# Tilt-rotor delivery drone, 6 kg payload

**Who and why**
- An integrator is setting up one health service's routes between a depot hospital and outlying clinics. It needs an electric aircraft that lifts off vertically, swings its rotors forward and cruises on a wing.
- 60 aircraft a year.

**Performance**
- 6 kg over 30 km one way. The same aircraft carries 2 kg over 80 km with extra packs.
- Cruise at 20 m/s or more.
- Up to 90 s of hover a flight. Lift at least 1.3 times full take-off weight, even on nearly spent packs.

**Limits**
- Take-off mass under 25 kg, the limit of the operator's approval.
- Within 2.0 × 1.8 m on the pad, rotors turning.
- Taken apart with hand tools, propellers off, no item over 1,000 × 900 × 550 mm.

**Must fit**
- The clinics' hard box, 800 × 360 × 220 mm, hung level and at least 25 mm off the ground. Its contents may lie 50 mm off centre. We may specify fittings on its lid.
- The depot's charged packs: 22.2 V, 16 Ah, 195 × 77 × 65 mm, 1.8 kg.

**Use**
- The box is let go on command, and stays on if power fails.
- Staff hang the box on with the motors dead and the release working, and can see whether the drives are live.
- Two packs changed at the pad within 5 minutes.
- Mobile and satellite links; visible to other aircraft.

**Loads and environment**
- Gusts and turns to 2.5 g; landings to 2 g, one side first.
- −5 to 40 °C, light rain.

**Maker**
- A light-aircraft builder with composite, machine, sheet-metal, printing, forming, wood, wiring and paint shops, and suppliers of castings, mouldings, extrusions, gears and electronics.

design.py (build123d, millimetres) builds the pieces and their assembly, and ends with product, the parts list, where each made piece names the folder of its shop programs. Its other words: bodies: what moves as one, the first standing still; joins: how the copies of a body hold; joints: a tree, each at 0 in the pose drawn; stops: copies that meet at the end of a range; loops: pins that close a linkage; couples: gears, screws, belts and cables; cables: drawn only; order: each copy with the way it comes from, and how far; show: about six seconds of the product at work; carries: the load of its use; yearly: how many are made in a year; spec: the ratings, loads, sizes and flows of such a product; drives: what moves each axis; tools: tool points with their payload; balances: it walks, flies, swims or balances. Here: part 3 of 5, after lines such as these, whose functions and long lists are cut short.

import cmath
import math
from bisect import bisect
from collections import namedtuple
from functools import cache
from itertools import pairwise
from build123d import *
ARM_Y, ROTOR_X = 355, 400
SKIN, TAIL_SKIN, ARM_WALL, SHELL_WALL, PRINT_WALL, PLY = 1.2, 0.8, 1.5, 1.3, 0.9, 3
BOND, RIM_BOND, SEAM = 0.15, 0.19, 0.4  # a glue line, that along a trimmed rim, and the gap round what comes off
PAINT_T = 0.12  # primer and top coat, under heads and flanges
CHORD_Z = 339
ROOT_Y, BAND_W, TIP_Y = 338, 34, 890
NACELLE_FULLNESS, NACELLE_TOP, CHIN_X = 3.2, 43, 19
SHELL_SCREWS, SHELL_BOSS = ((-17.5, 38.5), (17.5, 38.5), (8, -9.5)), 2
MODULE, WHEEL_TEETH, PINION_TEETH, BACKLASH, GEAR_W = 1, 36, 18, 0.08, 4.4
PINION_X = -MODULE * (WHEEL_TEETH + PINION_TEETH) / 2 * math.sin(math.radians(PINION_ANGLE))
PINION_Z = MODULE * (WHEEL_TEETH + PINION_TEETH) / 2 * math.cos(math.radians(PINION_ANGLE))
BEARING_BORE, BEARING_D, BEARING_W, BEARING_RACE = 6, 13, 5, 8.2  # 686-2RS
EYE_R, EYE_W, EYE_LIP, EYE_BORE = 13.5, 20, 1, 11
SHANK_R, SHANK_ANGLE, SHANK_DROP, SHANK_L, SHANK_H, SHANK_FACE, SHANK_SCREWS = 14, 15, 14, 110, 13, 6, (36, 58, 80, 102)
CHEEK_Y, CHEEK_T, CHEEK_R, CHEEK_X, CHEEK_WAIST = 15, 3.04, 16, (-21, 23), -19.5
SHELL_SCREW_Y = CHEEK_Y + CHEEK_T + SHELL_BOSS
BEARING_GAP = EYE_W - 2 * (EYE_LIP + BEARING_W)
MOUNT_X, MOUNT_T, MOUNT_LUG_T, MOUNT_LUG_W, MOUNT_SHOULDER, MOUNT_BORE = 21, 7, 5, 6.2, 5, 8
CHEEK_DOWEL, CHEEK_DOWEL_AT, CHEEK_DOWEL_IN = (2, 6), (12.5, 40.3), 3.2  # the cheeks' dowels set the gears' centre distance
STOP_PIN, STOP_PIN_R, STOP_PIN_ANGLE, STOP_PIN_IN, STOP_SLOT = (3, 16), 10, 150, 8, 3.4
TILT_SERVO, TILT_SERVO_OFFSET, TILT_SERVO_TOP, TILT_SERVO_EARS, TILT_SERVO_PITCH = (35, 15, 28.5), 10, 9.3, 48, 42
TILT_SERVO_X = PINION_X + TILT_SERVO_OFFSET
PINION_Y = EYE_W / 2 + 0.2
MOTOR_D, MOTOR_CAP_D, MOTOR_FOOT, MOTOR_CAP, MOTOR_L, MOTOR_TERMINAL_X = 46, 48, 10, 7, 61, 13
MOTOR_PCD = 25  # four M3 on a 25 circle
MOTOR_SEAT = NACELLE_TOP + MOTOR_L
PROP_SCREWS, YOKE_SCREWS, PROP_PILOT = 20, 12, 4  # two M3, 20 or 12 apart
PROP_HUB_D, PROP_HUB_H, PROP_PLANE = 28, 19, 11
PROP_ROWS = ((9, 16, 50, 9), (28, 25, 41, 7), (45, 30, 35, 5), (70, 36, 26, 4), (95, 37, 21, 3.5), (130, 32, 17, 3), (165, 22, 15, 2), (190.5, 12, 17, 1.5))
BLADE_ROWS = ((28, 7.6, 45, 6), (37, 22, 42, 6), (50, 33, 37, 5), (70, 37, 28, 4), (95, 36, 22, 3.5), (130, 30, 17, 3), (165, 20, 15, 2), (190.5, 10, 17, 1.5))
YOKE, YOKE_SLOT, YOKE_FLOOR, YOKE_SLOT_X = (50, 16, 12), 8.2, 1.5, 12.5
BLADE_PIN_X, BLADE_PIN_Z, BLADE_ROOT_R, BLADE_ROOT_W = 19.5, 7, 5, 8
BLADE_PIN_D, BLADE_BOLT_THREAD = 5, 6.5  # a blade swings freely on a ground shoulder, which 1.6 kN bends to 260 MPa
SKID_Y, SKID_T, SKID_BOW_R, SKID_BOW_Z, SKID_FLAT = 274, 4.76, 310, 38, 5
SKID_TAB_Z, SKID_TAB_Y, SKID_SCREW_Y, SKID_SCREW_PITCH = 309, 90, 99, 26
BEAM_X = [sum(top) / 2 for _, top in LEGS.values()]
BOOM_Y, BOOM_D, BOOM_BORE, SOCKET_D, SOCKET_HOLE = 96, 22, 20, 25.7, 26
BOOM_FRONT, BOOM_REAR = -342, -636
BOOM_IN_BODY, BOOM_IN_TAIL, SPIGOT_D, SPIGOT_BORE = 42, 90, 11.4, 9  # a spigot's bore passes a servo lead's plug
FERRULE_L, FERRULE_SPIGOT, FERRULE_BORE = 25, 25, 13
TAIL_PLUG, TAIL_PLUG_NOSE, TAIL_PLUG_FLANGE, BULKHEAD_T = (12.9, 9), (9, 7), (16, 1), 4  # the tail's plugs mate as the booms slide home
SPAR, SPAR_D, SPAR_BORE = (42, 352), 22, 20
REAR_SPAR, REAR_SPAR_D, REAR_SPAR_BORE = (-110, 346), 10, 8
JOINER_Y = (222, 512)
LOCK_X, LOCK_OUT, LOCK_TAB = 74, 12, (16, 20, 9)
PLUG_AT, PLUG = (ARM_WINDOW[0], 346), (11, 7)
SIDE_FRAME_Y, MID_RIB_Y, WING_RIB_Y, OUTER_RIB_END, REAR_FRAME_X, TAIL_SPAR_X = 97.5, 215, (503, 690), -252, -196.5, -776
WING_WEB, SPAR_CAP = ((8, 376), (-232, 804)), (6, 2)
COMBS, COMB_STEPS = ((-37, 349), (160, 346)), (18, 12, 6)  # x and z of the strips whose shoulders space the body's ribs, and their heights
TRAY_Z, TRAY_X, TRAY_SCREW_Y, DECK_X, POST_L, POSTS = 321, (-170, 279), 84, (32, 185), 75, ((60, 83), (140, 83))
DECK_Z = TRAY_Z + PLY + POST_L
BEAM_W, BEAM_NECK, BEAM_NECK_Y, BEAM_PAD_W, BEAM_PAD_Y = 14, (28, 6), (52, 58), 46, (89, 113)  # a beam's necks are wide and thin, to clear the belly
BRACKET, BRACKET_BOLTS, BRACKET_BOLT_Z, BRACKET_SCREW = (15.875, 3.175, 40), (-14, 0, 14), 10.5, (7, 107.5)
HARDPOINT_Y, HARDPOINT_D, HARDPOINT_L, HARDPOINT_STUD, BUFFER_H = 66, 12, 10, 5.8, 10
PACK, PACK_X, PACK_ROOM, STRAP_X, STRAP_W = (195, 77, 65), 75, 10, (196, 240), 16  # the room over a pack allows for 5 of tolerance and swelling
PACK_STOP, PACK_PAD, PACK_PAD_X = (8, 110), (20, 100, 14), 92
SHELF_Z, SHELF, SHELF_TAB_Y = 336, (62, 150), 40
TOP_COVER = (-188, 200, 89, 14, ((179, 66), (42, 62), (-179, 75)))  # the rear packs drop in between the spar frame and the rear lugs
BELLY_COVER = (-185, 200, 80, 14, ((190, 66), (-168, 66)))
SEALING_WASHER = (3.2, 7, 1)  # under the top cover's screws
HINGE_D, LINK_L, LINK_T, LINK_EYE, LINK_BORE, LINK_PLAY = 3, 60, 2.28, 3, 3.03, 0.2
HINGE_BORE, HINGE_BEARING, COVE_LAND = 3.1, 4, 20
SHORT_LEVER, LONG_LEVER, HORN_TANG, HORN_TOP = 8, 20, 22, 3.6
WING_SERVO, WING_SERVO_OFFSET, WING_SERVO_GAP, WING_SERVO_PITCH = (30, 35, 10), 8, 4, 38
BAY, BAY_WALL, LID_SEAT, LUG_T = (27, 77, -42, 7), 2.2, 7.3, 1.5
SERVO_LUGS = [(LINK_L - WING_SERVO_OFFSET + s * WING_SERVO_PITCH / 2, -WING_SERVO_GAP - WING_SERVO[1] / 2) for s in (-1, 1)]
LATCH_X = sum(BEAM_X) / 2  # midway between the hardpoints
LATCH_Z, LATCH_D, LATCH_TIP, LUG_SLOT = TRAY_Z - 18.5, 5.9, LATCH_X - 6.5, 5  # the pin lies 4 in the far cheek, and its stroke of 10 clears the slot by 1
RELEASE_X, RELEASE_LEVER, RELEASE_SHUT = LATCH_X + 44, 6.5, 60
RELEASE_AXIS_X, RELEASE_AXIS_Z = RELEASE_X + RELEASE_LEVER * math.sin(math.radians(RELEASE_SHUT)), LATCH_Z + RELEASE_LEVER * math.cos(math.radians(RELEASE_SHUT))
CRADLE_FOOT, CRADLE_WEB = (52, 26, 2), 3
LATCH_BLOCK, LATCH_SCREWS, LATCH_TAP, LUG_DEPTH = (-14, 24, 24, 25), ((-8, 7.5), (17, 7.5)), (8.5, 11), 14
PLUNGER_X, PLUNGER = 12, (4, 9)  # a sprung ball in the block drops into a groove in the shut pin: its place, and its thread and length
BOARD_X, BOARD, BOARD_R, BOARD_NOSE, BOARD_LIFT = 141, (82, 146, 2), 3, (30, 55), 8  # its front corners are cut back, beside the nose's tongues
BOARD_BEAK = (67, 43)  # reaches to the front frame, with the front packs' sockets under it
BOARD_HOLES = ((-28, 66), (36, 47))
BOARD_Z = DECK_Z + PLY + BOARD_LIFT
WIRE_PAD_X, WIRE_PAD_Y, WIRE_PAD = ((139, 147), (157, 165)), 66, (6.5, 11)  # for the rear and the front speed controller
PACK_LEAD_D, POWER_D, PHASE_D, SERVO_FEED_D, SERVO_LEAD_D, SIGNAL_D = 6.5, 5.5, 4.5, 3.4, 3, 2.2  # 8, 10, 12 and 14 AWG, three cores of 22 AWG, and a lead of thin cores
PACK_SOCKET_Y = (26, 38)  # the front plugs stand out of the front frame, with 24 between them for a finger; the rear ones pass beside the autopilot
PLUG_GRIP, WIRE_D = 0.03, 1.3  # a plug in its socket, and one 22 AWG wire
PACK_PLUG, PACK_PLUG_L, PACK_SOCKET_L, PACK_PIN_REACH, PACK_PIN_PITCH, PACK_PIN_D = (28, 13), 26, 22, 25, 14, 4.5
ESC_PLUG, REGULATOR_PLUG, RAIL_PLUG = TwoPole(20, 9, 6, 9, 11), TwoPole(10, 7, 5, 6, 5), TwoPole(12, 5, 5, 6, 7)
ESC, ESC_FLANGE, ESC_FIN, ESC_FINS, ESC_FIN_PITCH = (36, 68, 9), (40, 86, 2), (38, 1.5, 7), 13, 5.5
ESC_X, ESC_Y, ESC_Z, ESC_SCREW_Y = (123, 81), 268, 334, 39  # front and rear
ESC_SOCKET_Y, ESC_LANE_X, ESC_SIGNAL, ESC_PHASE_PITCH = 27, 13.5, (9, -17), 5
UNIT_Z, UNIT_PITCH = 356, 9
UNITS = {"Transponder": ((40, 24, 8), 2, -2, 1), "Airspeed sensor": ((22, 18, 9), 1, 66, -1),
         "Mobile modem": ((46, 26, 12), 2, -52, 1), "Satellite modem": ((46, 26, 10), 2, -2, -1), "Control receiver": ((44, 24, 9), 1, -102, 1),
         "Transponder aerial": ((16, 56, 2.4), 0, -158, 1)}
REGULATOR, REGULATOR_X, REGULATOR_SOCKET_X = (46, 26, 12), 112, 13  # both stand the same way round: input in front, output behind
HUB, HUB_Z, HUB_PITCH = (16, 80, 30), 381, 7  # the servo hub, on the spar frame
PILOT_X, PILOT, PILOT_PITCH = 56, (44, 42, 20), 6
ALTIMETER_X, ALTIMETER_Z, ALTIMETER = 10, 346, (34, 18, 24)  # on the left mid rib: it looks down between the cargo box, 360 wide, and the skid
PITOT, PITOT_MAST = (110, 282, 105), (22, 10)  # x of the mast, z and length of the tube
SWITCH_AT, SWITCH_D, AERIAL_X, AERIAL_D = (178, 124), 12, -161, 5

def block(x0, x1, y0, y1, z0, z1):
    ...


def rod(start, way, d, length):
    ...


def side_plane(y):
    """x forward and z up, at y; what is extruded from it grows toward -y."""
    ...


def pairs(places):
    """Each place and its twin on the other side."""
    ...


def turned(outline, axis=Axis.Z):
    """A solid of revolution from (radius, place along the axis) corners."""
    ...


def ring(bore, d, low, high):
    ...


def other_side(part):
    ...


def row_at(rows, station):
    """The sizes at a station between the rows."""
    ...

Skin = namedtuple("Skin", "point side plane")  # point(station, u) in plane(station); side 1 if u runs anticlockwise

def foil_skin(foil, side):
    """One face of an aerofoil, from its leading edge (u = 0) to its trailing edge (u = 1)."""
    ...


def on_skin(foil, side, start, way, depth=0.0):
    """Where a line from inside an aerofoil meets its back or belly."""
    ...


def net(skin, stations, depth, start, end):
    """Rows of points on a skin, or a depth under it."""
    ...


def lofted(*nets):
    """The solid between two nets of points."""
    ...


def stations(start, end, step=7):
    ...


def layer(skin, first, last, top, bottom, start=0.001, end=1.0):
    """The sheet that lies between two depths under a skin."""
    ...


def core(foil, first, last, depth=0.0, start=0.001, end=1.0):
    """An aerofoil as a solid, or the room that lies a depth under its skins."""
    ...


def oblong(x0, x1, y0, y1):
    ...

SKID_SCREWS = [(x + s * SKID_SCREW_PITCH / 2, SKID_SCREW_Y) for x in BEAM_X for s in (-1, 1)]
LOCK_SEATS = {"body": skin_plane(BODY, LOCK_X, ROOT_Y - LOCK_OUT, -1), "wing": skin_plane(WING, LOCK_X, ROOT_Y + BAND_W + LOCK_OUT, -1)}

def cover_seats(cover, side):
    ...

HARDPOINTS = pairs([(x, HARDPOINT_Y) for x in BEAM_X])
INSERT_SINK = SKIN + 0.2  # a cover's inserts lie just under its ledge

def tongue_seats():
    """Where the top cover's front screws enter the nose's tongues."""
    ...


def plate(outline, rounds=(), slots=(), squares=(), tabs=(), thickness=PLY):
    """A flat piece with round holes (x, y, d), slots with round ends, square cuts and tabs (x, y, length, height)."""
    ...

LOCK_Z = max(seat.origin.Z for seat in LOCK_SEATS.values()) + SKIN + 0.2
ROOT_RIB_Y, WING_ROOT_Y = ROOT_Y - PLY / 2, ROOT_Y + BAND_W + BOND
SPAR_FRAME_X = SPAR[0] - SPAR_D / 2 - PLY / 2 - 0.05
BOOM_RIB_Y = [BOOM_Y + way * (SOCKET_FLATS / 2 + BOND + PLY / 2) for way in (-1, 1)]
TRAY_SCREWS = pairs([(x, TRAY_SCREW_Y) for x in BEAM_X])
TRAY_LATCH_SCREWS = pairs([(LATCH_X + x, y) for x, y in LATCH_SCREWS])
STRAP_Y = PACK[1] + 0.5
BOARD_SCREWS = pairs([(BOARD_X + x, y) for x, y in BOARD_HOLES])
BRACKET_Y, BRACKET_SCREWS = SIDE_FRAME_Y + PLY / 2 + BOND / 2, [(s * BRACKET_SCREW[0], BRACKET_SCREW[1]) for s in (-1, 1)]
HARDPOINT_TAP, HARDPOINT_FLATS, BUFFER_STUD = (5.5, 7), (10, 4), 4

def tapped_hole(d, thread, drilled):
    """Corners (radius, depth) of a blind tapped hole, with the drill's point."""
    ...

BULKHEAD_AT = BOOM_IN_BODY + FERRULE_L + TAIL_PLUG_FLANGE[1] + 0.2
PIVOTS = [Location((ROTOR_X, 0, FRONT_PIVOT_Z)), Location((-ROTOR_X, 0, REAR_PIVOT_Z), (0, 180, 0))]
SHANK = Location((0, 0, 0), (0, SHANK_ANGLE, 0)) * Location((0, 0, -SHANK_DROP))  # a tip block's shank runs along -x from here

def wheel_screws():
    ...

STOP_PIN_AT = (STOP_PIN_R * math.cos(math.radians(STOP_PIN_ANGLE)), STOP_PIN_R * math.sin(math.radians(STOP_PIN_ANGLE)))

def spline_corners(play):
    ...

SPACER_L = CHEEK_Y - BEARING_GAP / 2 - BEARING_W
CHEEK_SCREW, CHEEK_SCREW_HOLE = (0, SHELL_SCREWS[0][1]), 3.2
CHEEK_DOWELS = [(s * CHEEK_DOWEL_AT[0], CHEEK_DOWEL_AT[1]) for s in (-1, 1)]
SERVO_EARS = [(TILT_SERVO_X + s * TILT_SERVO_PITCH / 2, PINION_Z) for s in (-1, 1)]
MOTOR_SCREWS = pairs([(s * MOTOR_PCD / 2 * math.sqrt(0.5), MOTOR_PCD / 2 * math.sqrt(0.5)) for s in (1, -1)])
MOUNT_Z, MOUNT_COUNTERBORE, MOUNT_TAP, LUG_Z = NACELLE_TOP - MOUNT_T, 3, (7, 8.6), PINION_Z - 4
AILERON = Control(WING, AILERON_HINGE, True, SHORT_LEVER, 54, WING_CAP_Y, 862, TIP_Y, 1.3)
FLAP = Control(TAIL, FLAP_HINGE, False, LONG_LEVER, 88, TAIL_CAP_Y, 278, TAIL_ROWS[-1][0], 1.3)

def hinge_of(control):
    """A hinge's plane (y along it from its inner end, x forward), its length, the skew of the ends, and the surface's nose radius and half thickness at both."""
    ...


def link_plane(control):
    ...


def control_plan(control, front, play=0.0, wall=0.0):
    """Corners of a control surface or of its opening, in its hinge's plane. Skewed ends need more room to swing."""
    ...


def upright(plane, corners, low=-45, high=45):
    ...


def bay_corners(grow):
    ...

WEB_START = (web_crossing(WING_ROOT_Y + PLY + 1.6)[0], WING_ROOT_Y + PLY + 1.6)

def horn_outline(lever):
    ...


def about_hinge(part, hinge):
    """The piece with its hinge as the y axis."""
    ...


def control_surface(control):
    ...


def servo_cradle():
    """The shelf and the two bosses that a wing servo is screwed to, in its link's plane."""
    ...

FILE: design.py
@cache
def control_frame(control):
    """A tip cap in one piece with the cove round a control surface, the hinge rod's two seats and the servo's bay. The skins are bonded to the cove's lands."""
    foil, hinge, link = control.foil, hinge_of(control), link_plane(control)
    fronts = [r + 0.6 for r in hinge.radii]
    cove = upright(hinge.plane, control_plan(control, [f + 1.4 for f in fronts], SEAM, 2.6))
    with BuildPart() as lands:
        add(upright(hinge.plane, [(fronts[0] + 0.5, 0), (fronts[0] + COVE_LAND, 0), (fronts[1] + COVE_LAND, hinge.length), (fronts[1] + 0.5, hinge.length)]))
        add([core(foil, control.hinge[0][1] - 24, control.tip - 14, foil.skin + BOND + control.land, 0.2, 0.93), upright(link, oblong(*BAY))], mode=Mode.SUBTRACT)
    with BuildPart() as walls:
        add([cove, upright(link, oblong(min(fronts), BAY[1] + BAY_WALL, BAY[2] - BAY_WALL, BAY[3] + BAY_WALL))])
        add([upright(link, oblong(*BAY)), upright(link, oblong(max(fronts) + 2, BAY[0] - BAY_WALL, BAY[2] - 1, BAY[3] + 1))], mode=Mode.SUBTRACT)
        add([lands.part, block(-1000, 300, control.cap - 6, control.cap + 1, 0, 500)])
        add(core(foil, control.hinge[0][1] - 22, control.cap + 0.8, foil.skin + BOND, 0.1, 0.96), mode=Mode.INTERSECT)
    with BuildPart() as hollow:
        add(core(foil, control.cap - 7, control.cap + 3, foil.skin + BOND + 1.1, 0.18, 0.9))
        add(core(foil, control.cap + 2.5, control.hollow, 1.0, 0.2, 0.93))
        add(cove, mode=Mode.SUBTRACT)
    with BuildPart() as frame:
        add(core(foil, control.cap + 0.1, control.tip))
        add(walls.part)
        add(hollow.part, mode=Mode.SUBTRACT)
        add(upright(hinge.plane, control_plan(control, fronts, SEAM)), mode=Mode.SUBTRACT)
        add(servo_cradle().moved(link.location))
        add(rod(hinge.plane.origin - hinge.plane.y_dir * 6, hinge.plane.y_dir, HINGE_D + 0.1, hinge.length + 12), mode=Mode.SUBTRACT)
        add(rod(link.from_local_coords((BAY[1] - 2, BAY[2] + 7, 0)), link.x_dir, 7, 8), mode=Mode.SUBTRACT)  # the servo's lead
        add(rod(link.from_local_coords((BAY[0] + 1, SERVO_LUGS[0][1] + 12, 0)), -link.x_dir, 7, BAY_WALL + 2), mode=Mode.SUBTRACT)  # lets the powder out
        if control.lever < LONG_LEVER:
            add(upright(link, oblong(5, BAY[0] + 1, -6.2, 1.5), -30, -3), mode=Mode.SUBTRACT)
    return about_hinge(frame.part, hinge)


@cache
def servo_lid(control):
    """A patch of the belly skin, whose two posts press the servo into its cradle."""
    foil, link = control.foil, link_plane(control)
    ys = [link.from_local_coords(corner).Y for corner in bay_corners(0)]
    with BuildPart() as lid:
        with BuildSketch(link.offset(-35)):
            with Locations(((BAY[0] + BAY[1]) / 2, (BAY[2] + BAY[3]) / 2)):
                RectangleRounded(BAY[1] - BAY[0] + BAY_WALL, BAY[3] - BAY[2] + BAY_WALL, 3)
        extrude(amount=35)
        add(layer(foil_skin(foil, -1), min(ys) - 16, max(ys) + 12, 0, foil.skin, 0.4, 0.95), mode=Mode.INTERSECT)
        for x, y in SERVO_LUGS:
            lug = link.from_local_coords((x, y, -LUG_T / 2))
            add(rod(lug, -link.z_dir, 7.4, (on_skin(foil, -1, lug, link.z_dir, foil.skin / 2) - lug).length))
            add([rod(lug, -link.z_dir, 2.8, 25), rod(link.from_local_coords((x, y, -LID_SEAT)), -link.z_dir, 5.2, 25)], mode=Mode.SUBTRACT)
        if control.lever == LONG_LEVER:  # the servo's arm swings through it
            add(upright(link, oblong(LINK_L - 11, LINK_L + 11, -2, 2)), mode=Mode.SUBTRACT)
    return lid.part


def make_aileron_left():
    return control_surface(AILERON)


def make_aileron_right():
    return other_side(control_surface(AILERON))


def make_flap_left():
    return control_surface(FLAP)


def make_flap_right():
    return other_side(control_surface(FLAP))


def make_wing_tip_left():
    return control_frame(AILERON)


def make_wing_tip_right():
    return other_side(control_frame(AILERON))


def make_tail_tip_left():
    return control_frame(FLAP)


def make_tail_tip_right():
    return other_side(control_frame(FLAP))


def make_wing_lid_left():
    return servo_lid(AILERON)


def make_wing_lid_right():
    return other_side(servo_lid(AILERON))


def make_tail_lid_left():
    return servo_lid(FLAP)


def make_tail_lid_right():
    return other_side(servo_lid(FLAP))


def horn(lever):
    return plate(horn_outline(lever), [(0, 0, HINGE_D + 0.3), (0, -lever, 2)], thickness=LINK_T)


def make_aileron_horn():
    return horn(SHORT_LEVER)


def make_flap_horn():
    return horn(LONG_LEVER)


def make_link():
    with BuildSketch() as outline:
        with Locations((0, 0), (LINK_L, 0)):
            Circle(LINK_EYE)
        Rectangle(LINK_L, 4, align=(Align.MIN, Align.CENTER))
    return plate(outline.sketch, [(x, 0, LINK_BORE) for x in (0, LINK_L)], thickness=LINK_T)


# ======== Cargo release


def make_release_cradle():
    """Hangs from the tray on a wide foot and three webs, so low that the shut link lies in line with the pin."""
    length, width, thick = CRADLE_FOOT
    middle, top, shelf = ((BAY[0] + BAY[1]) / 2, SERVO_LUGS[0][1]), TRAY_Z - RELEASE_AXIS_Z, WING_SERVO[2] / 2 + 1.5
    with BuildPart() as cradle:
        add(servo_cradle())
        with BuildSketch(Plane.XY.offset(top)), Locations(middle):
            RectangleRounded(length, width, 3)
        extrude(amount=-thick)
        with BuildSketch(Plane.XY.offset(shelf)), Locations(middle):
            Rectangle(length - 6, CRADLE_WEB)
            with GridLocations(length - 6, 0, 2, 1):
                Rectangle(CRADLE_WEB, 14)
        extrude(amount=top - thick - shelf)
    return cradle.part


def make_latch_block():
    """Hangs under the tray, whose underside is its z = 0; the cargo box's lug comes up into its slot."""
    rear, front, width, height = LATCH_BLOCK
    with BuildPart() as latch:
        with BuildSketch():
            with Locations(((rear + front) / 2, 0)):
                RectangleRounded(front - rear, width, 2)
        extrude(amount=-height)
        add(block(-LUG_SLOT / 2, LUG_SLOT / 2, -width, width, -height, LUG_DEPTH - height), mode=Mode.SUBTRACT)
        add(rod((rear, 0, LATCH_Z - TRAY_Z), (1, 0, 0), LATCH_D + 0.1, front - rear), mode=Mode.SUBTRACT)
        add(rod((PLUNGER_X, 0, LATCH_Z - TRAY_Z), (0, 1, 0), PLUNGER[0], width), mode=Mode.SUBTRACT)
        add([turned(tapped_hole(3, *LATCH_TAP), Axis((x, y, 0), (0, 0, -1))) for x, y in pairs(LATCH_SCREWS)], mode=Mode.SUBTRACT)
    return latch.part


LATCH_L, LATCH_FLAT = RELEASE_X - LATCH_TIP + 4, 9


def make_latch_pin():
    """Along z from its tip; the link is screwed to the flat at its tail."""
    r, groove = LATCH_D / 2, LATCH_X + PLUNGER_X - LATCH_TIP
    with BuildPart() as pin:
        add(turned([(0, 0), (r - 0.8, 0), (r, 0.8), (r, groove - 1), (r - 1, groove), (r, groove + 1), (r, LATCH_L - 0.3), (r - 0.3, LATCH_L), (0, LATCH_L)]))
        add(block(-r, r, LINK_T / 2, r, LATCH_L - LATCH_FLAT, LATCH_L), mode=Mode.SUBTRACT)
        add(rod((0, -r - 1, LATCH_L - 4), (0, 1, 0), 2, 2 * r), mode=Mode.SUBTRACT)
    return pin.part


# ======== Bought parts

HEADS = {"ISO4762": {2.5: (4.5, 2.5, 2), 3: (5.5, 3, 2.5)},
         "ISO7380": {2.5: (4.7, 1.4, 1.5), 3: (5.7, 1.65, 2), 4: (7.6, 2.2, 2.5), 5: (9.5, 2.75, 3)},
         "ISO10642": {3: (6.72, 1.86, 2)}}  # head's diameter and height, key


@cache
def make_screw(standard, d, length):
    across, high, key = HEADS[standard][d]
    r, top = across / 2, 0 if standard == "ISO10642" else high
    head = {"ISO4762": [(d / 2, 0), (r, 0), (r, 0.9 * high), (r - 0.1 * high, high)],
            "ISO7380": [(d / 2, 0), (r, 0), (r, 0.15 * high), (0.86 * r, 0.52 * high), (0.66 * r, 0.82 * high), (0.44 * r, high)],
            "ISO10642": [(d / 2, -high), (r, 0)]}[standard]
    with BuildPart() as screw:
        add(turned([(0, -length), (0.38 * d, -length), (d / 2, 0.12 * d - length), *head, (0, top)]))
        with BuildSketch(Plane.XY.offset(top)):
            RegularPolygon(key / 2, 6, major_radius=False)
        extrude(amount=-0.55 * high, mode=Mode.SUBTRACT)
    return screw.part


def make_insert(d, length):
    return ring(d, d + 1, -length, 0)


def make_washer(bore=3.2, d=7, thick=0.5):
    return ring(bore, d, 0, thick)


def make_dowel(d, length):
    return turned([(0, 0), (0.4 * d, 0), (d / 2, 0.1 * d), (d / 2, length - 0.1 * d), (0.4 * d, length), (0, length)])


def make_latch_plunger():
    """A slotted screw with a sprung ball in its end, drawn pressed back, as when the pin slides past it; z = 0 is the slotted end."""
    d, length = PLUNGER
    with BuildPart() as plunger:
        add(turned([(0, -length - 0.1), (0.5, -length), (d / 2 - 0.4, -length), (d / 2, 0.4 - length), (d / 2, -0.3), (d / 2 - 0.3, 0), (0, 0)]))
        add(block(-d, d, -0.3, 0.3, -0.8, 1), mode=Mode.SUBTRACT)
    return plunger.part


def make_buffer():
    """A rubber cone on an M5 stud; it hangs from z = 0."""
    r = HARDPOINT_D / 2
    with BuildPart() as buffer:
        add(turned([(0, BUFFER_STUD), (2, BUFFER_STUD), (2.5, BUFFER_STUD - 0.5), (2.5, 0), (r, 0), (r, -1.5), (r / 2, -BUFFER_H), (0, -BUFFER_H)]))
        fillet(buffer.edges().group_by(Axis.Z)[0], 2)
    return buffer.part


def make_blade_bolt():
    """A shoulder screw with an M4 thread, whose shoulder is as long as the yoke is wide; z = 0 is under the head."""
    r, end = BLADE_PIN_D / 2 - 0.01, -YOKE[1] - BLADE_BOLT_THREAD
    with BuildPart() as bolt:
        add(turned([(0, end), (1.5, end), (2, end + 0.5), (2, -YOKE[1]), (r - 0.3, -YOKE[1]), (r, 0.3 - YOKE[1]), (r, 0), (4.5, 0), (4.5, 3.6), (4.1, 4), (0, 4)]))
        with BuildSketch(Plane.XY.offset(4)):
            RegularPolygon(2.5 / 2, 6, major_radius=False)
        extrude(amount=-2.2, mode=Mode.SUBTRACT)
    return bolt.part


LOCK_NUTS, LARGE_WASHER = {3: (5.5, 2.4, 4), 4: (7, 3.2, 5)}, (3.2, 9, 0.8)  # ISO 10511: across flats, height of the hexagon and over all; ISO 7093


def make_lock_nut(d):
    across, hexagon, high = LOCK_NUTS[d]
    with BuildPart() as nut:
        with BuildSketch():
            RegularPolygon(across / 2, 6, major_radius=False)
        extrude(amount=hexagon)
        Cylinder(across / 2 - 0.2, high, align=(Align.CENTER, Align.CENTER, Align.MIN))
        Hole(d / 2)
    return nut.part


def make_standoff(length):
    with BuildPart() as standoff:
        with BuildSketch():
            RegularPolygon(5.5 / 2, 6, major_radius=False)
            Circle(3 / 2, mode=Mode.SUBTRACT)
        extrude(amount=length)
    return standoff.part


def make_bearing_inner():
    return ring(BEARING_BORE, BEARING_RACE, 0, BEARING_W)


def make_bearing_outer():
    return turned([(BEARING_RACE / 2 + 0.05, 0.3), (5.6, 0.3), (5.6, 0), (BEARING_D / 2, 0), (BEARING_D / 2, BEARING_W),
                   (5.6, BEARING_W), (5.6, BEARING_W - 0.3), (BEARING_RACE / 2 + 0.05, BEARING_W - 0.3)])


PIVOT_SHOULDER = LINK_T + 2 * LINK_PLAY


def make_pivot_screw():
    """A 3 mm shoulder screw with an M2 thread; z = 0 is the shoulder's end."""
    with BuildPart() as screw:
        add(turned([(0, -LINK_T), (1, -LINK_T), (1, 0), (1.49, 0), (1.49, PIVOT_SHOULDER), (2.25, PIVOT_SHOULDER), (2.25, PIVOT_SHOULDER + 1.8), (0, PIVOT_SHOULDER + 1.8)]))
        with BuildSketch(Plane.XY.offset(PIVOT_SHOULDER + 1.8)):
            RegularPolygon(1.5 / 2, 6, major_radius=False)
        extrude(amount=-1.2, mode=Mode.SUBTRACT)
    return screw.part


def make_tilt_servo():
    """About the nacelle's pivot, as it hangs on the motor mount."""
    length, width, height = TILT_SERVO
    with BuildPart() as case:
        with BuildSketch(side_plane(TILT_SERVO_TOP)), Locations((TILT_SERVO_X, PINION_Z)):
            RectangleRounded(length, width, 2)
        extrude(amount=height)
        with BuildSketch(side_plane(MOUNT_LUG_T / 2 + 2)):
            with Locations((TILT_SERVO_X, PINION_Z)):
                RectangleRounded(TILT_SERVO_EARS, width - 2, 3)
            with Locations(*SERVO_EARS):
                Circle(2.8 / 2, mode=Mode.SUBTRACT)
        extrude(amount=2)
        add(rod((PINION_X, 0, PINION_Z), (0, 1, 0), 10, PINION_Y - 0.2))
        add(rod((PINION_X, 4, PINION_Z), (0, 1, 0), 8.1, 10), mode=Mode.SUBTRACT)
    return case.part


def make_tilt_servo_output():
    """z = 0 is the pinion's seat."""
    with BuildPart() as output:
        Cylinder(4, PINION_Y - 4.05, align=(Align.CENTER, Align.CENTER, Align.MAX))
        with BuildSketch():
            Polygon(*spline_corners(0), align=None)
        extrude(amount=GEAR_W - 0.2)
        add(rod((0, 0, -3), (0, 0, 1), 3, 8), mode=Mode.SUBTRACT)
    return output.part


def make_wing_servo():
    """Lies flat; its output turns about y."""
    length, height, thick = WING_SERVO
    with BuildPart() as case:
        with BuildSketch(side_plane(-WING_SERVO_GAP)), Locations((-WING_SERVO_OFFSET, 0)):
            RectangleRounded(length, thick, 1.5)
        extrude(amount=height)
        with BuildSketch(Plane.XY):
            with Locations((-WING_SERVO_OFFSET, SERVO_LUGS[0][1])):
                SlotOverall(WING_SERVO_PITCH + 8, 8)
            with Locations(*((x - LINK_L, y) for x, y in SERVO_LUGS)):
                Circle(2.8 / 2, mode=Mode.SUBTRACT)
        extrude(amount=LUG_T / 2, both=True)
        add(rod((0, -WING_SERVO_GAP, 0), (0, 1, 0), 8, 1.5))
        add(rod((0, -WING_SERVO_GAP - 4, 0), (0, 1, 0), 5.06, 8), mode=Mode.SUBTRACT)
    return case.part


def make_wing_servo_output(lever):
    with BuildPart() as output:
        with BuildSketch(side_plane(LINK_T / 2)):
            Circle(4)
            with Locations((0, -lever / 2)):
                SlotCenterToCenter(lever, 5, rotation=90)
            with Locations((0, -lever)):
                Circle(2 / 2, mode=Mode.SUBTRACT)
        extrude(amount=LINK_T)
        add(rod((0, -WING_SERVO_GAP - 3.95, 0), (0, 1, 0), 5, WING_SERVO_GAP + 3.95))
        add(rod((0, 0, 0), (0, 1, 0), 4, 2))
    return output.part


def make_motor_stator():
    """Foot with the sockets for the phases, bearing tube and twelve wound teeth."""
    with BuildPart() as stator:
        with BuildSketch():
            Circle(9)
            with Locations(*MOTOR_SCREWS):
                Circle(3)
            for angle in (45, -45):
                Rectangle(MOTOR_PCD, 5, rotation=angle)
        extrude(amount=MOTOR_FOOT - 1.5)
        Cylinder(15.5, 1.5, align=(Align.CENTER, Align.CENTER, Align.MIN))
        add(block(7, MOTOR_TERMINAL_X, -7, 7, 1, MOTOR_FOOT - 1.5))
        add([rod((0, 0, MOTOR_FOOT - 2), (0, 0, 1), MOTOR_D - 7, 2), rod((0, 0, 0), (0, 0, 1), 18, MOTOR_L - MOTOR_CAP)])
        with BuildSketch(Plane.XY.offset(MOTOR_FOOT + 3)):
            Circle(11)
            with PolarLocations(14, 12):
                RectangleRounded(8.6, 5, 1.5)
        extrude(amount=37)
        add([rod((0, 0, 3), (0, 0, 1), 8.06, MOTOR_L), *(rod((x, y, 0), (0, 0, 1), 3, 7.5) for x, y in MOTOR_SCREWS)], mode=Mode.SUBTRACT)
    return stator.part


MOTOR_CAP_HOLES = [(s * PROP_SCREWS / 2, 0) for s in (1, -1)] + [(0, s * YOKE_SCREWS / 2) for s in (1, -1)]


def make_motor_rotor():
    """Bell with fourteen magnets, a cap that is a fan, and the shaft."""
    r, cap = MOTOR_D / 2, MOTOR_L - MOTOR_CAP + 0.05
    with BuildPart() as rotor:
        add(turned([(r - 2, MOTOR_FOOT + 0.5), (r - 1, MOTOR_FOOT + 0.5), (r, MOTOR_FOOT + 2), (r, cap), (MOTOR_CAP_D / 2, cap), (MOTOR_CAP_D / 2, MOTOR_L),
                    (PROP_PILOT / 2 - 0.02, MOTOR_L), (PROP_PILOT / 2 - 0.02, MOTOR_L + 4), (0, MOTOR_L + 4), (0, 3.05), (4, 3.05), (4, cap), (r - 2, cap)]))
        with BuildSketch(Plane.XY.offset(MOTOR_FOOT + 4)), PolarLocations(r - 2.8, 14):
            Rectangle(2.6, 7)
        extrude(amount=35)
        with BuildSketch(Plane.XY.offset(cap + 1.5)), PolarLocations(r - 1, 12, 15):
            Rectangle(12, 6)
        extrude(amount=MOTOR_CAP - 3, mode=Mode.SUBTRACT)
        with BuildSketch(Plane.XY.offset(cap - 1)), PolarLocations(17.5, 6, 15):
            Circle(2.5)
        extrude(amount=MOTOR_CAP + 2, mode=Mode.SUBTRACT)
        add([rod((x, y, cap + 0.3), (0, 0, 1), 3, MOTOR_CAP) for x, y in MOTOR_CAP_HOLES], mode=Mode.SUBTRACT)
    return rotor.part


def blade(rows, hand):
    """A blade along +x; hand 1 lifts when it turns anticlockwise, seen from above."""
    def face(side):
        def point(radius, u):
            chord, twist, thick = row_at(rows, radius)
            along = math.cos(u * math.pi)
            return complex(hand * along * chord / 2, side * math.sin(u * math.pi) * (1 + 0.35 * along) * thick / 2) * cmath.rect(1, hand * math.radians(twist))

        return net(Skin(point, side, Plane.YZ.offset), stations(rows[0][0], rows[-1][0], 5), 0, 0.03, 0.97)

    return lofted(face(1), face(-1))


def make_propeller(hand):
    with BuildPart() as propeller:
        Cylinder(PROP_HUB_D / 2, PROP_HUB_H, align=(Align.CENTER, Align.CENTER, Align.MIN))
        with Locations((0, 0, PROP_PLANE)), PolarLocations(0, 2):
            add(blade(PROP_ROWS, hand))
        with Locations(Plane.XY.offset(PROP_HUB_H)):
            with Locations(*MOTOR_CAP_HOLES[:2]):
                Hole(3.2 / 2)
            Hole(PROP_PILOT / 2)
    return propeller.part


def make_folding_blade(hand):
    """A pusher: it thrusts along -z, toward its motor. Its hinge, in a bush, is the y axis."""
    with BuildPart() as folding:
        with BuildSketch(side_plane(BLADE_ROOT_W / 2)):
            Circle(BLADE_ROOT_R)
            Rectangle(BLADE_ROWS[0][0] - BLADE_PIN_X + 1, 2 * BLADE_ROOT_R, align=(Align.MIN, Align.CENTER))
            Circle((BLADE_PIN_D + 0.04) / 2, mode=Mode.SUBTRACT)
        extrude(amount=BLADE_ROOT_W)
        with Locations(Location((-BLADE_PIN_X, 0, 0), (180, 0, 0))):
            add(blade(BLADE_ROWS, hand))
    return folding.part


def keyed_nose(plug, grip=0.0):
    """The nose of a two-pole plug, or the hollow of its socket, under z = 0. Plus lies toward +x."""
    with BuildPart() as nose:
        with BuildSketch() as key:
            Rectangle(plug.length + grip, plug.width + grip)
            chamfer(key.vertices().group_by(Axis.X)[0], plug.width / 4)
        extrude(amount=-plug.depth + 0.5 * bool(grip))
    return nose.part


def make_two_pole_plug(plug):
    """Its shoulder lies on z = 0."""
    with BuildPart() as body:
        with BuildSketch():
            RectangleRounded(plug.length + 2, plug.width + 2, 1)
        extrude(amount=plug.grip)
        add(keyed_nose(plug, PLUG_GRIP))
    return body.part


ESC_SUPPLY = Location((0, ESC_SOCKET_Y, ESC[2]))
ESC_PHASES = [(n * ESC_PHASE_PITCH, -ESC_SOCKET_Y) for n in (-1, 0, 1)]


def make_speed_controller():
    """z = 0 is the back of its flange. The fins lie below, along the airstream, and all sockets on top."""
    with BuildPart() as controller:
        with BuildSketch():
            RectangleRounded(*ESC[:2], 2)
        extrude(amount=ESC[2])
        with BuildSketch():
            RectangleRounded(*ESC_FLANGE[:2], 3)
            with Locations(*pairs([(0, ESC_SCREW_Y)])):
                Circle(3.4 / 2, mode=Mode.SUBTRACT)
        extrude(amount=-ESC_FLANGE[2])
        with BuildSketch(Plane.XY.offset(-ESC_FLANGE[2])), GridLocations(0, ESC_FIN_PITCH, 1, ESC_FINS):
            Rectangle(*ESC_FIN[:2])
        extrude(amount=-ESC_FIN[2])
        with BuildSketch(Plane.XY.offset(ESC[2])):
            for places, d in (([ESC_SIGNAL], SIGNAL_D), (ESC_PHASES, PHASE_D)):
                with Locations(*places):
                    Circle(d / 2 + 0.1)
        extrude(amount=-3, mode=Mode.SUBTRACT)
        add(ESC_SUPPLY * keyed_nose(ESC_PLUG), mode=Mode.SUBTRACT)
    return controller.part


def housing(length, width, height, radius=2, sockets=0):
    """A boxed unit that stands on z = 0, with a row of keyed sockets in its +y edge."""
    with BuildPart() as unit:
        with BuildSketch():
            RectangleRounded(length, width, radius)
        extrude(amount=height)
        fillet(unit.edges().group_by(Axis.Z)[-1], radius / 2)
        if sockets:
            with BuildSketch(side_plane(width / 2)), Locations((0, height / 2)), GridLocations(UNIT_PITCH, 0, sockets, 1):
                Rectangle(UNIT_PITCH - 2, 4)
            extrude(amount=3, mode=Mode.SUBTRACT)
    return unit.part


def make_unit(name):
    size, sockets = UNITS[name][:2]
    return housing(*size, sockets=sockets)


REGULATOR_IN, REGULATOR_OUT = (Location((way * REGULATOR_SOCKET_X, 0, REGULATOR[1] / 2), (0, 0, 180)) for way in (1, -1))
HUB_INPUTS = [Plane((HUB[0] / 2 + HUB_PITCH / 2, side * HUB[1] / 2, -HUB_PITCH), x_dir=(0, 0, -1), z_dir=(0, side, 0)).location for side in (1, -1)]


def make_servo_regulator():
    """Stands on edge, and sticks to a side frame by either face; its input and its output are sockets of two kinds."""
    length, height, thick = REGULATOR
    with BuildPart() as regulator:
        with BuildSketch(side_plane(0)):
            RectangleRounded(length, height, 2)
        extrude(amount=thick / 2, both=True)
        add([REGULATOR_IN * keyed_nose(REGULATOR_PLUG), REGULATOR_OUT * keyed_nose(RAIL_PLUG)], mode=Mode.SUBTRACT)
    return regulator.part


def hub_grid(column, row):
    """x and z of a socket in an end of the servo hub; column 0 is the rear one, row 0 the lowest."""
    return HUB[0] / 2 + (column - 0.5) * HUB_PITCH, (row - 1.5) * HUB_PITCH


def make_servo_hub():
    """Its back is at x = 0; each end has a two-pole input and six keyed sockets."""
    with BuildPart() as hub:
        Box(*HUB, align=(Align.MIN, Align.CENTER, Align.CENTER))
        fillet(hub.edges().filter_by(Axis.Y).group_by(Axis.X)[-1], 1.5)
        for side in (1, -1):
            with BuildSketch(side_plane(side * HUB[1] / 2)), Locations(*(hub_grid(column, row) for column in (0, 1) for row in range(2 * column, 4))):
                Rectangle(HUB_PITCH - 2, HUB_PITCH - 2)
            extrude(amount=3 * side, mode=Mode.SUBTRACT)
        add([place * keyed_nose(RAIL_PLUG) for place in HUB_INPUTS], mode=Mode.SUBTRACT)
    return hub.part


def make_autopilot():
    """Keyed sockets stand in rows on all four sides."""
    length, width, height = PILOT
    with BuildPart() as pilot:
        add(housing(*PILOT, 3))
        for turn, reach in zip(range(0, 360, 90), (length, width, length, width)):
            with BuildSketch(Plane.YZ.rotated((0, 0, turn)).offset(reach / 2)), Locations((0, height / 2)), GridLocations(PILOT_PITCH, 8, 6, 2):
                Rectangle(PILOT_PITCH - 1.5, 5)
            extrude(amount=-2, mode=Mode.SUBTRACT)
    return pilot.part


def make_pack():
    with BuildPart() as pack:
        Box(*PACK, align=(Align.MIN, Align.CENTER, Align.MIN))
        fillet(pack.edges().filter_by(Axis.X), 4)
    return pack.part


def make_strap():
    with BuildPart() as strap:
        with BuildSketch(Plane.YZ), Locations((0, (PLY + PACK[2]) / 2)):
            RectangleRounded(2 * STRAP_Y + 2, PLY + PACK[2] + 2, 1.6)
            RectangleRounded(2 * STRAP_Y, PLY + PACK[2], 0.6, mode=Mode.SUBTRACT)
        extrude(amount=STRAP_W / 2, both=True)
    return strap.part


def make_satellite_receiver():
    with BuildPart() as puck:
        Cylinder(25, 15, align=(Align.CENTER, Align.CENTER, Align.MIN))
        fillet(puck.edges().group_by(Axis.Z)[-1], 6)
    return puck.part


def make_altimeter():
    """Hangs from z = 0 and looks down through two lenses."""
    with BuildPart() as altimeter:
        with BuildSketch():
            RectangleRounded(*ALTIMETER[:2], 4)
        extrude(amount=-ALTIMETER[2])
        with Locations(Plane((0, 0, -ALTIMETER[2]), z_dir=(0, 0, -1))), GridLocations(15, 0, 2, 1):
            Hole(6, 1.5)
    return altimeter.part


def make_pitot():
    """The tube's axis is x; the mast rises into the body."""
    with BuildPart() as pitot:
        with BuildSketch():
            RectangleRounded(*PITOT_MAST, 3)
        extrude(amount=44)
        add(turned([(0, -13), (5.5, -9), (5.5, 30), (3, 36), (3, PITOT[2] - 3), (1.5, PITOT[2]), (0.8, PITOT[2]), (0.8, 40), (0, 40)], Axis.X))
    return pitot.part


def make_arming_switch():
    """A ring round its button is the lamp that shows live drives."""
    r = SWITCH_D / 2
    return turned([(0, -14), (r, -14), (r, 0.02), (r + 1, 0.02), (r + 1, 1), (r - 1.5, 1.4), (r - 1.5, 2.2), (0, 2.4)])


def make_aerial():
    r = AERIAL_D / 2
    return turned([(0, -8), (r, -8), (r, 0.02), (r + 1, 0.02), (r + 1, 1), (r, 1.5), (r, 8), (r - 1, 9.5), (0, 9.5)])


def make_signal_socket():
    """Three poles, keyed; its mouth is at y = 0 and looks toward +y."""
    with BuildPart() as socket:
        add(block(-PLUG[0] / 2, PLUG[0] / 2, -8, 0, -PLUG[1] / 2, PLUG[1] / 2))
        add(plug_nose(6, 0), mode=Mode.SUBTRACT)
    return socket.part


def plug_nose(length, grip):
    with BuildPart() as nose:
        with BuildSketch(side_plane(0.5)) as key:
            Rectangle(PLUG[0] - 2 + grip, PLUG[1] - 2 + grip)
            chamfer(key.vertices().group_by(Axis.Y)[-1], 1.2)
        extrude(amount=length)
    return nose.part


def make_signal_plug():
    with BuildPart() as plug:
        add([block(-PLUG[0] / 2, PLUG[0] / 2, BOND, 8, -PLUG[1] / 2, PLUG[1] / 2), plug_nose(5.5, PLUG_GRIP)])
    return plug.part


def tail_plug_nose(length, grip):
    with BuildPart() as nose:
        with BuildSketch():
            Circle((TAIL_PLUG_NOSE[0] + grip) / 2)
            with Locations((0, TAIL_PLUG_NOSE[0] / 2 - 1 + grip / 2)):
                Rectangle(TAIL_PLUG_NOSE[0], 2, align=(Align.CENTER, Align.MIN), mode=Mode.SUBTRACT)
        extrude(amount=length)
    return nose.part


def make_tail_lead_plug():
    """Three poles, keyed by a flat; z = 0 is flush with the boom's end."""
    with BuildPart() as plug:
        add([ring(0, TAIL_PLUG[0], -TAIL_PLUG[1], 0), tail_plug_nose(TAIL_PLUG_NOSE[1], PLUG_GRIP)])
        chamfer(plug.faces().sort_by(Axis.Z)[-1].edges(), 0.8)
    return plug.part


def make_tail_lead_socket():
    """Its mouth is at z = 0, and its flange lies on the bulkhead."""
    with BuildPart() as socket:
        add([ring(0, TAIL_PLUG[0], 0, TAIL_PLUG[1] + 2), ring(0, TAIL_PLUG_FLANGE[0], 0, TAIL_PLUG_FLANGE[1])])
        add(tail_plug_nose(TAIL_PLUG_NOSE[1] + 0.5, 0), mode=Mode.SUBTRACT)
    return socket.part


def pack_plug_outline(inset):
    with BuildSketch() as outline:
        with Locations((0, PACK_PLUG[1] / 2)):
            Rectangle(PACK_PLUG[0] - 2 * inset, PACK_PLUG[1] - 2 * inset)
        chamfer(outline.vertices().group_by(Axis.X)[0], 2.5)
    return outline.sketch


def make_pack_socket():
    """Two poles, keyed, lying on the board; its mouth is at x = 0 and looks toward +x, and plus lies toward +y."""
    with BuildPart() as socket:
        extrude(Plane.YZ * pack_plug_outline(0), amount=-PACK_SOCKET_L)
        extrude(Plane.YZ * pack_plug_outline(1), amount=-10, mode=Mode.SUBTRACT)
        for y in (PACK_PIN_PITCH / 2, -PACK_PIN_PITCH / 2):
            add([rod((-PACK_PIN_REACH, y, PACK_PLUG[1] / 2), (1, 0, 0), PACK_PIN_D - 0.2, 4), rod((-PACK_PIN_REACH, y, -BOARD[2] - 1), (0, 0, 1), PACK_PIN_D, BOARD[2] + 10)])
    return socket.part


def make_pack_plug():
    """Finger and thumb take it by its grooved sides."""
    with BuildPart() as plug:
        extrude(Plane.YZ * pack_plug_outline(0), amount=PACK_PLUG_L)
        extrude(Plane.YZ * pack_plug_outline(1 - PLUG_GRIP / 2), amount=-9.5)
        with BuildSketch(), Locations((PACK_PLUG_L - 9, 0)), GridLocations(4, PACK_PLUG[0], 4, 2):
            Circle(1)
        extrude(amount=PACK_PLUG[1], mode=Mode.SUBTRACT)
    return plug.part


def board_corners(inset=0.0):
    front, side, nose_x, nose_y, beak_x, beak_y = (v - inset for v in (BOARD[0] / 2, BOARD[1] / 2, *BOARD_NOSE, *BOARD_BEAK))
    edge = [(beak_x, beak_y), (front, beak_y), (front, nose_y), (nose_x, nose_y), (nose_x, side), (-front, side)]
    return [*edge, *((x, -y) for x, y in edge[::-1])]


def board_outline():
    with BuildSketch() as outline:
        Polygon(*board_corners(), align=None)
        fillet(outline.vertices(), BOARD_R)
    return outline.sketch


# The packs' sockets on the board: the front pair hangs under its beak, the rear pair lies on top
BOARD_SOCKETS = [*(Location((BOARD_BEAK[0], side * PACK_SOCKET_Y[0], 0), (180, 0, 0)) for side in (1, -1)),
                 *(Location((-BOARD[0] / 2, side * PACK_SOCKET_Y[1], BOARD[2]), (0, 0, 180)) for side in (1, -1))]


def pack_pins(socket):
    """Where the plus and the minus pin of a pack's socket go through the board."""
    return [tuple((socket * Location((-PACK_PIN_REACH, way * PACK_PIN_PITCH / 2, 0))).position)[:2] for way in (1, -1)]

def controller_pads(side):
    """x of the plus and the minus pad for a side's rear and front speed controller. The right pair is turned round, so its plus lies aft."""
    return [pads[::-side] for pads in WIRE_PAD_X]


def make_power_board():
    with BuildPart() as board:
        with BuildSketch():
            add(board_outline())
            with Locations(*pairs(BOARD_HOLES)):
                Circle(3.2 / 2, mode=Mode.SUBTRACT)
            with Locations(*(pin for socket in BOARD_SOCKETS for pin in pack_pins(socket))):
                Circle(PACK_PIN_D / 2 + 0.1, mode=Mode.SUBTRACT)
        extrude(amount=BOARD[2])
    return board.part


# ======== Where each copy stands

X, Y, Z = Vector(1, 0, 0), Vector(0, 1, 0), Vector(0, 0, 1)
HERE, SIDES = Location(), (1, -1)


def facing(point, way):
    """A place whose z looks one way."""
    return Plane(point, z_dir=way).location


def standing(start, end):
    """The place of a flat piece that stands upright, with its x from start toward end."""
    along = (Vector(end) - Vector(start)).normalized()
    return Plane(start, x_dir=along, z_dir=along.cross(Z)).location


def rib_at(y):
    return standing((0, y), (1, y))


def frame_at(x):
    return standing((x, 0), (x, 1))


def flipped(plane, side):
    """A plane of the left side, or its twin on the right; x and z keep their meaning."""
    origin, x_dir, z_dir = (Vector(v.X, side * v.Y, v.Z) for v in (plane.origin, plane.x_dir, plane.z_dir))
    return Plane(origin, x_dir=x_dir, z_dir=z_dir).location


ARMS = [Location((0, side * ARM_Y, 0)) for side in SIDES]
NACELLES = [arm * pivot for pivot in PIVOTS for arm in ARMS]
CORNERS = ["front left", "front right", "rear left", "rear right"]
MOTORS = [nacelle * Location((0, 0, NACELLE_TOP)) for nacelle in NACELLES]
HUBS = [nacelle * Location((0, 0, MOTOR_SEAT)) for nacelle in NACELLES]
BLADES = [hub * Location((0, 0, 0), (0, 0, turn)) * Location((BLADE_PIN_X, 0, BLADE_PIN_Z)) for hub in HUBS[2:] for turn in (0, 180)]
GEAR = Location((0, 0, 0), (-90, 0, 0))  # a gear's axis along the nacelle's y
PINION = Location((PINION_X, PINION_Y, PINION_Z)) * GEAR
# Each linkage: its place, its side and its lever. Ailerons, tail flaps, cargo release.
LINKAGES = [*((flipped(link_plane(control), side), side, control.lever) for control in (AILERON, FLAP) for side in SIDES),
            (Location((RELEASE_AXIS_X, 0, RELEASE_AXIS_Z)), 1, RELEASE_LEVER)]
ARM_TURNS = [Rot(0, turn, 0) for turn in (0, 0, 0, 0, RELEASE_SHUT)]
LINK_EYES = [link * Pos((turn * Pos(0, 0, -lever)).position) for (link, _, lever), turn in zip(LINKAGES, ARM_TURNS)]
LINK_SIDES = [-side if lever == SHORT_LEVER else side for _, side, lever in LINKAGES]  # an aileron's link is unscrewed from under its servo, through the lid
HINGES = [(flipped(hinge_of(control).plane, side), side, hinge_of(control).length) for control in (AILERON, FLAP) for side in SIDES]
SERVO_OUTPUTS = [link * Location((LINK_L, 0, 0), (0, 0, 90 - 90 * side)) * turn for (link, side, _), turn in zip(LINKAGES, ARM_TURNS)]
LOCKS = [flipped(LOCK_SEATS[panel], side) for panel in ("body", "wing") for side in SIDES]
PLUGS = [Location((PLUG_AT[0], side * (ROOT_Y + BAND_W), PLUG_AT[1]), (0, 0, 90 - 90 * side)) for side in SIDES]
PACK_SOCKETS = [Location((BOARD_X, 0, BOARD_Z)) * socket for socket in BOARD_SOCKETS]
TOP_SEATS, BELLY_SEATS = cover_seats(TOP_COVER, 1), cover_seats(BELLY_COVER, -1)
BOOM_L = BOOM_FRONT - BOOM_REAR + BOOM_IN_BODY + BOOM_IN_TAIL
SHELF_X = REAR_FRAME_X - PLY / 2 - SHELF[0] / 2
FLOOR_Z, DECK_TOP, DAMPER = TRAY_Z + PLY, DECK_Z + PLY, (12, 12, 4)


def on_nacelles(*places):
    return [nacelle * place for nacelle in NACELLES for place in places]


def both_cheeks(x, y, z):
    return [facing((x, side * y, z), Y * side) for side in SIDES]


def along_boom(x, way):
    """On both booms' axes, with y upward."""
    return [Plane((x, side * BOOM_Y, CHORD_Z), x_dir=Y * way, z_dir=X * way).location for side in SIDES]


def on_side_frame(name, twin=1):
    """The place of a unit, or of its twin on the other side. Its sockets look down, unless the deck roofs them."""
    x, side = UNITS[name][2], UNITS[name][3] * twin
    return Plane((x, side * (SIDE_FRAME_Y - PLY / 2), UNIT_Z), x_dir=X * (side if x > DECK_X[0] else -side), z_dir=Y * -side).location


CONTROLLERS = [Location((x, side * ESC_Y, ESC_Z), (0, 0, 90 - 90 * side)) for x in ESC_X for side in SIDES]
SERVO_HUB = Location((SPAR_FRAME_X + PLY / 2, 0, HUB_Z))
REGULATORS = [Location((REGULATOR_X, side * (SIDE_FRAME_Y - (PLY + REGULATOR[2]) / 2), UNIT_Z)) for side in SIDES]
BRACKETS = [Location((x, side * BRACKET_Y, TRAY_Z), (0, 0, 90 - 90 * side)) for side in SIDES for x in BEAM_X]
HARDPOINT_Z, FRAME_INSIDE = TRAY_Z - BEAM_NECK[1], SIDE_FRAME_Y - PLY / 2 - BRACKET_Y


def along_span(x, y, z):
    return [facing((x, side * y, z), Y * side) for side in SIDES]


PLACES = {
    "Side frame": [rib_at(side * SIDE_FRAME_Y) for side in SIDES],
    "Mid rib": [rib_at(side * MID_RIB_Y) for side in SIDES],
    "Root rib": [rib_at(side * ROOT_RIB_Y) for side in SIDES],
    "Rib comb": [Location((0, 0, z)) * standing((x, 0), (x, side)) for side in SIDES for x, z in COMBS],
    "Inner boom rib": [rib_at(side * BOOM_RIB_Y[0]) for side in SIDES],
    "Outer boom rib": [rib_at(side * BOOM_RIB_Y[1]) for side in SIDES],
    "Rear spar tube": along_span(REAR_SPAR[0], SIDE_FRAME_Y - PLY / 2, REAR_SPAR[1]),
    "Cross beam": [Location((x, 0, TRAY_Z)) for x in BEAM_X],
    "Hardpoint": [Location((x, y, HARDPOINT_Z)) for x, y in HARDPOINTS],
    "Buffer": [Location((x, y, HARDPOINT_Z - HARDPOINT_L)) for x, y in HARDPOINTS],
    "Pack stop": [Location((PACK_X + PACK[0] / 2 + way * (PACK[0] + PACK_STOP[0] + 1) / 2, 0, FLOOR_Z + PLY / 2)) for way in SIDES],
    "Tray screw": [Location((x, y, FLOOR_Z + LARGE_WASHER[2])) for x, y in TRAY_SCREWS],
    "Large washer": [*(place * facing((x, FRAME_INSIDE, BRACKET_BOLT_Z), -Y) for place in BRACKETS for x in BRACKET_BOLTS), *(Location((x, y, FLOOR_Z)) for x, y in TRAY_SCREWS)],
    "Bracket bolt": [place * facing((x, FRAME_INSIDE - LARGE_WASHER[2], BRACKET_BOLT_Z), -Y) for place in BRACKETS for x in BRACKET_BOLTS],
    "Bracket nut": [place * Plane((x, BRACKET[1], BRACKET_BOLT_Z), x_dir=Z, z_dir=Y).location for place in BRACKETS for x in BRACKET_BOLTS],
    "Bracket screw": [place * Location((x, y - BRACKET_Y, BRACKET[1])) for place in BRACKETS for x, y in BRACKET_SCREWS],
    "Skid screw": [facing((x, y, SKID_TAB_Z - SKID_T), -Z) for x, y in pairs(SKID_SCREWS)],
    "Deck post": [Location((x, y, FLOOR_Z)) for x, y in pairs(POSTS)],
    "Post screw": [facing((x, y, z), way) for z, way in ((TRAY_Z, -Z), (DECK_TOP, Z)) for x, y in pairs(POSTS)],
    "Board standoff": [Location((x, y, DECK_TOP)) for x, y in BOARD_SCREWS],
    "Board screw": [facing((x, y, z), way) for z, way in ((DECK_Z, -Z), (BOARD_Z + BOARD[2], Z)) for x, y in BOARD_SCREWS],
    "Damper": [Location((x, y, DECK_TOP)) for x, y in pairs([(PILOT_X + s * 15, 14) for s in SIDES])],
    "Pack": [Location((PACK_X, side * (PACK[1] / 2 + 0.5), FLOOR_Z)) for side in SIDES],
    "Pack strap": [Location((x, 0, TRAY_Z)) for x in STRAP_X],
    "Satellite receiver": [Location((SHELF_X, side * 46, SHELF_Z + PLY / 2)) for side in SIDES],
    "Control receiver": [on_side_frame("Control receiver", side) for side in SIDES],
    "Regulator plug": [place * REGULATOR_IN for place in REGULATORS],
    "Servo rail plug": [*(place * REGULATOR_OUT for place in REGULATORS), *(SERVO_HUB * place for place in HUB_INPUTS)],
    "Controller plug": [place * ESC_SUPPLY for place in CONTROLLERS],
    "Cover insert": [seat.offset(-INSERT_SINK).location for seat in (*TOP_SEATS[2:], *BELLY_SEATS)] + [seat.location for seat in tongue_seats()],
    "Sealing washer": [seat.offset(PAINT_T).location for seat in TOP_SEATS],
    "Cover screw": [*(seat.offset(PAINT_T + SEALING_WASHER[2]).location for seat in TOP_SEATS[2:]), *(seat.offset(PAINT_T).location for seat in BELLY_SEATS)],
    "Nose screw": [seat.offset(PAINT_T + SEALING_WASHER[2]).location for seat in TOP_SEATS[:2]],
    "Latch screw": [Location((x, y, FLOOR_Z)) for x, y in TRAY_LATCH_SCREWS],
    "Latch plunger": [facing((LATCH_X + PLUNGER_X, LATCH_BLOCK[2] / 2 + 0.1, LATCH_Z), Y)],
    "Body socket": along_boom(BOOM_FRONT, 1),
    "Tail socket": along_boom(BOOM_REAR, -1),
    "Boom": along_boom(BOOM_REAR - BOOM_IN_TAIL, 1),
    "Boom ferrule": along_boom(BOOM_FRONT + BOOM_IN_BODY, 1),
    "Tail lead plug": along_boom(BOOM_FRONT + BOOM_IN_BODY + FERRULE_L, 1),
    "Tail lead socket": along_boom(BOOM_FRONT + BULKHEAD_AT - TAIL_PLUG_FLANGE[1], 1),
    "Boom screw": [facing((BOOM_FRONT + BOOM_IN_BODY + FERRULE_L / 2, side * BOOM_Y, CHORD_Z - SOCKET_D / 2 + 0.6), -Z) for side in SIDES],
    "Arm web": [arm * rib_at(0) for arm in ARMS],
    "Controller insert": [place * facing((0, side * ESC_SCREW_Y, 0), -Z) for place in CONTROLLERS for side in SIDES],
    "Controller screw": [place * facing((0, side * ESC_SCREW_Y, -ESC_FLANGE[2]), -Z) for place in CONTROLLERS for side in SIDES],
    "Lock insert": [facing((LOCK_X, side * y, LOCK_Z), -Z) for y in (ROOT_Y - LOCK_OUT, ROOT_Y + BAND_W + LOCK_OUT) for side in SIDES],
    "Lock screw": [facing(lock.position - Z * 0.1, -Z) for lock in LOCKS],
    "Shank screw": on_nacelles(*(SHANK * facing((-s, 0.04 - PLY / 2, 0), -Y) for s in SHANK_SCREWS)),
    "Bearing": on_nacelles(*both_cheeks(0, BEARING_GAP / 2, 0)),
    "Axle": on_nacelles(GEAR),
    "Spacer": on_nacelles(*both_cheeks(0, CHEEK_Y - SPACER_L, 0)),
    "Bearing spacer": on_nacelles(Location((0, -BEARING_GAP / 2, 0)) * GEAR),
    "Tilt wheel": on_nacelles(Location((0, EYE_W / 2, 0)) * GEAR),
    "Wheel screw": on_nacelles(*(facing((x, EYE_W / 2 + GEAR_W - 0.04, z), Y) for x, z in wheel_screws())),
    "Pinion": on_nacelles(PINION),
    "Tilt servo screw": on_nacelles(*(facing((x, MOUNT_LUG_T / 2 + 2, z), Y) for x, z in SERVO_EARS)),
    "Cheek": on_nacelles(*(rib_at(side * (CHEEK_Y + CHEEK_T / 2)) for side in SIDES)),
    "Cheek dowel": on_nacelles(*(place for x, z in CHEEK_DOWELS for place in both_cheeks(x, CHEEK_Y - CHEEK_DOWEL_IN, z))),
    "Stop pin": on_nacelles(facing((STOP_PIN_AT[0], STOP_PIN_IN - EYE_W / 2, STOP_PIN_AT[1]), -Y)),
    "Cheek screw": on_nacelles(*both_cheeks(CHEEK_SCREW[0], CHEEK_Y + CHEEK_T, CHEEK_SCREW[1])),
    "Washer": on_nacelles(*both_cheeks(0, CHEEK_Y + CHEEK_T, 0), PINION * Location((0, 0, GEAR_W))),
    "End screw": on_nacelles(*both_cheeks(0, CHEEK_Y + CHEEK_T + 0.5, 0), PINION * Location((0, 0, GEAR_W + 0.5))),
    "Shell screw": on_nacelles(*(place for x, z in SHELL_SCREWS[:2] for place in both_cheeks(x, SHELL_SCREW_Y, z))),
    "Short shell screw": on_nacelles(*both_cheeks(SHELL_SCREWS[2][0], SHELL_SCREW_Y, SHELL_SCREWS[2][1])),
    "Motor screw": on_nacelles(*(facing((x, y, MOUNT_Z + MOUNT_COUNTERBORE), -Z) for x, y in MOTOR_SCREWS)),
    "Motor rotor": [motor * Location((0, 0, 0), (0, 0, turn)) for motor, turn in zip(MOTORS, (0, 0, 90, 90))],
    "Propeller screw": [hub * Location((s * PROP_SCREWS / 2, 0, PROP_HUB_H)) for hub in HUBS[:2] for s in SIDES],
    "Yoke screw": [hub * Location((s * YOKE_SCREWS / 2, 0, YOKE[2] - 4)) for hub in HUBS[2:] for s in SIDES],
    "Blade bolt": [place * facing((0, YOKE[1] / 2, 0), Y) for place in BLADES],
    "Blade nut": [place * facing((0, -YOKE[1] / 2, 0), -Y) for place in BLADES],
    "Wing root rib": [rib_at(side * (WING_ROOT_Y + PLY / 2)) for side in SIDES],
    "Wing inner rib": [rib_at(side * WING_RIB_Y[0]) for side in SIDES],
    "Wing outer rib": [rib_at(side * WING_RIB_Y[1]) for side in SIDES],
    "Wing web": [standing(*((x, side * y) for x, y in (WEB_START, WING_WEB[1]))) for side in SIDES],
    "Joiner": along_span(SPAR[0], JOINER_Y[0], SPAR[1]),
    "Alignment rod": along_span(REAR_SPAR[0], JOINER_Y[0] + 90, REAR_SPAR[1]),
    "Hinge rod": [place * facing((0, -3 * side, 0), Y * side) for place, side, _ in HINGES],
    "Wing servo": [link * Location((LINK_L, 0, 0), (90 - 90 * side, 0, 0)) for link, side, _ in LINKAGES],
    "Servo insert": [link * facing((x, side * y, LUG_T / 2), -Z) for link, side, _ in LINKAGES for x, y in SERVO_LUGS],
    "Lid screw": [link * facing((x, side * y, -LID_SEAT), -Z) for link, side, _ in LINKAGES[:4] for x, y in SERVO_LUGS],
    "Release servo screw": [LINKAGES[4][0] * facing((x, y, -LUG_T / 2), -Z) for x, y in SERVO_LUGS],
    "Horn": [link * rib_at(0) for link, _, _ in LINKAGES[:4]],
    "Link": [eye * rib_at(side * (LINK_T + LINK_PLAY)) for eye, side in zip(LINK_EYES, LINK_SIDES)],
    "Pivot screw": [eye * facing((x, side * LINK_T / 2, 0), Y * side) for eye, side in zip(LINK_EYES, LINK_SIDES) for x in (0, LINK_L)],
}
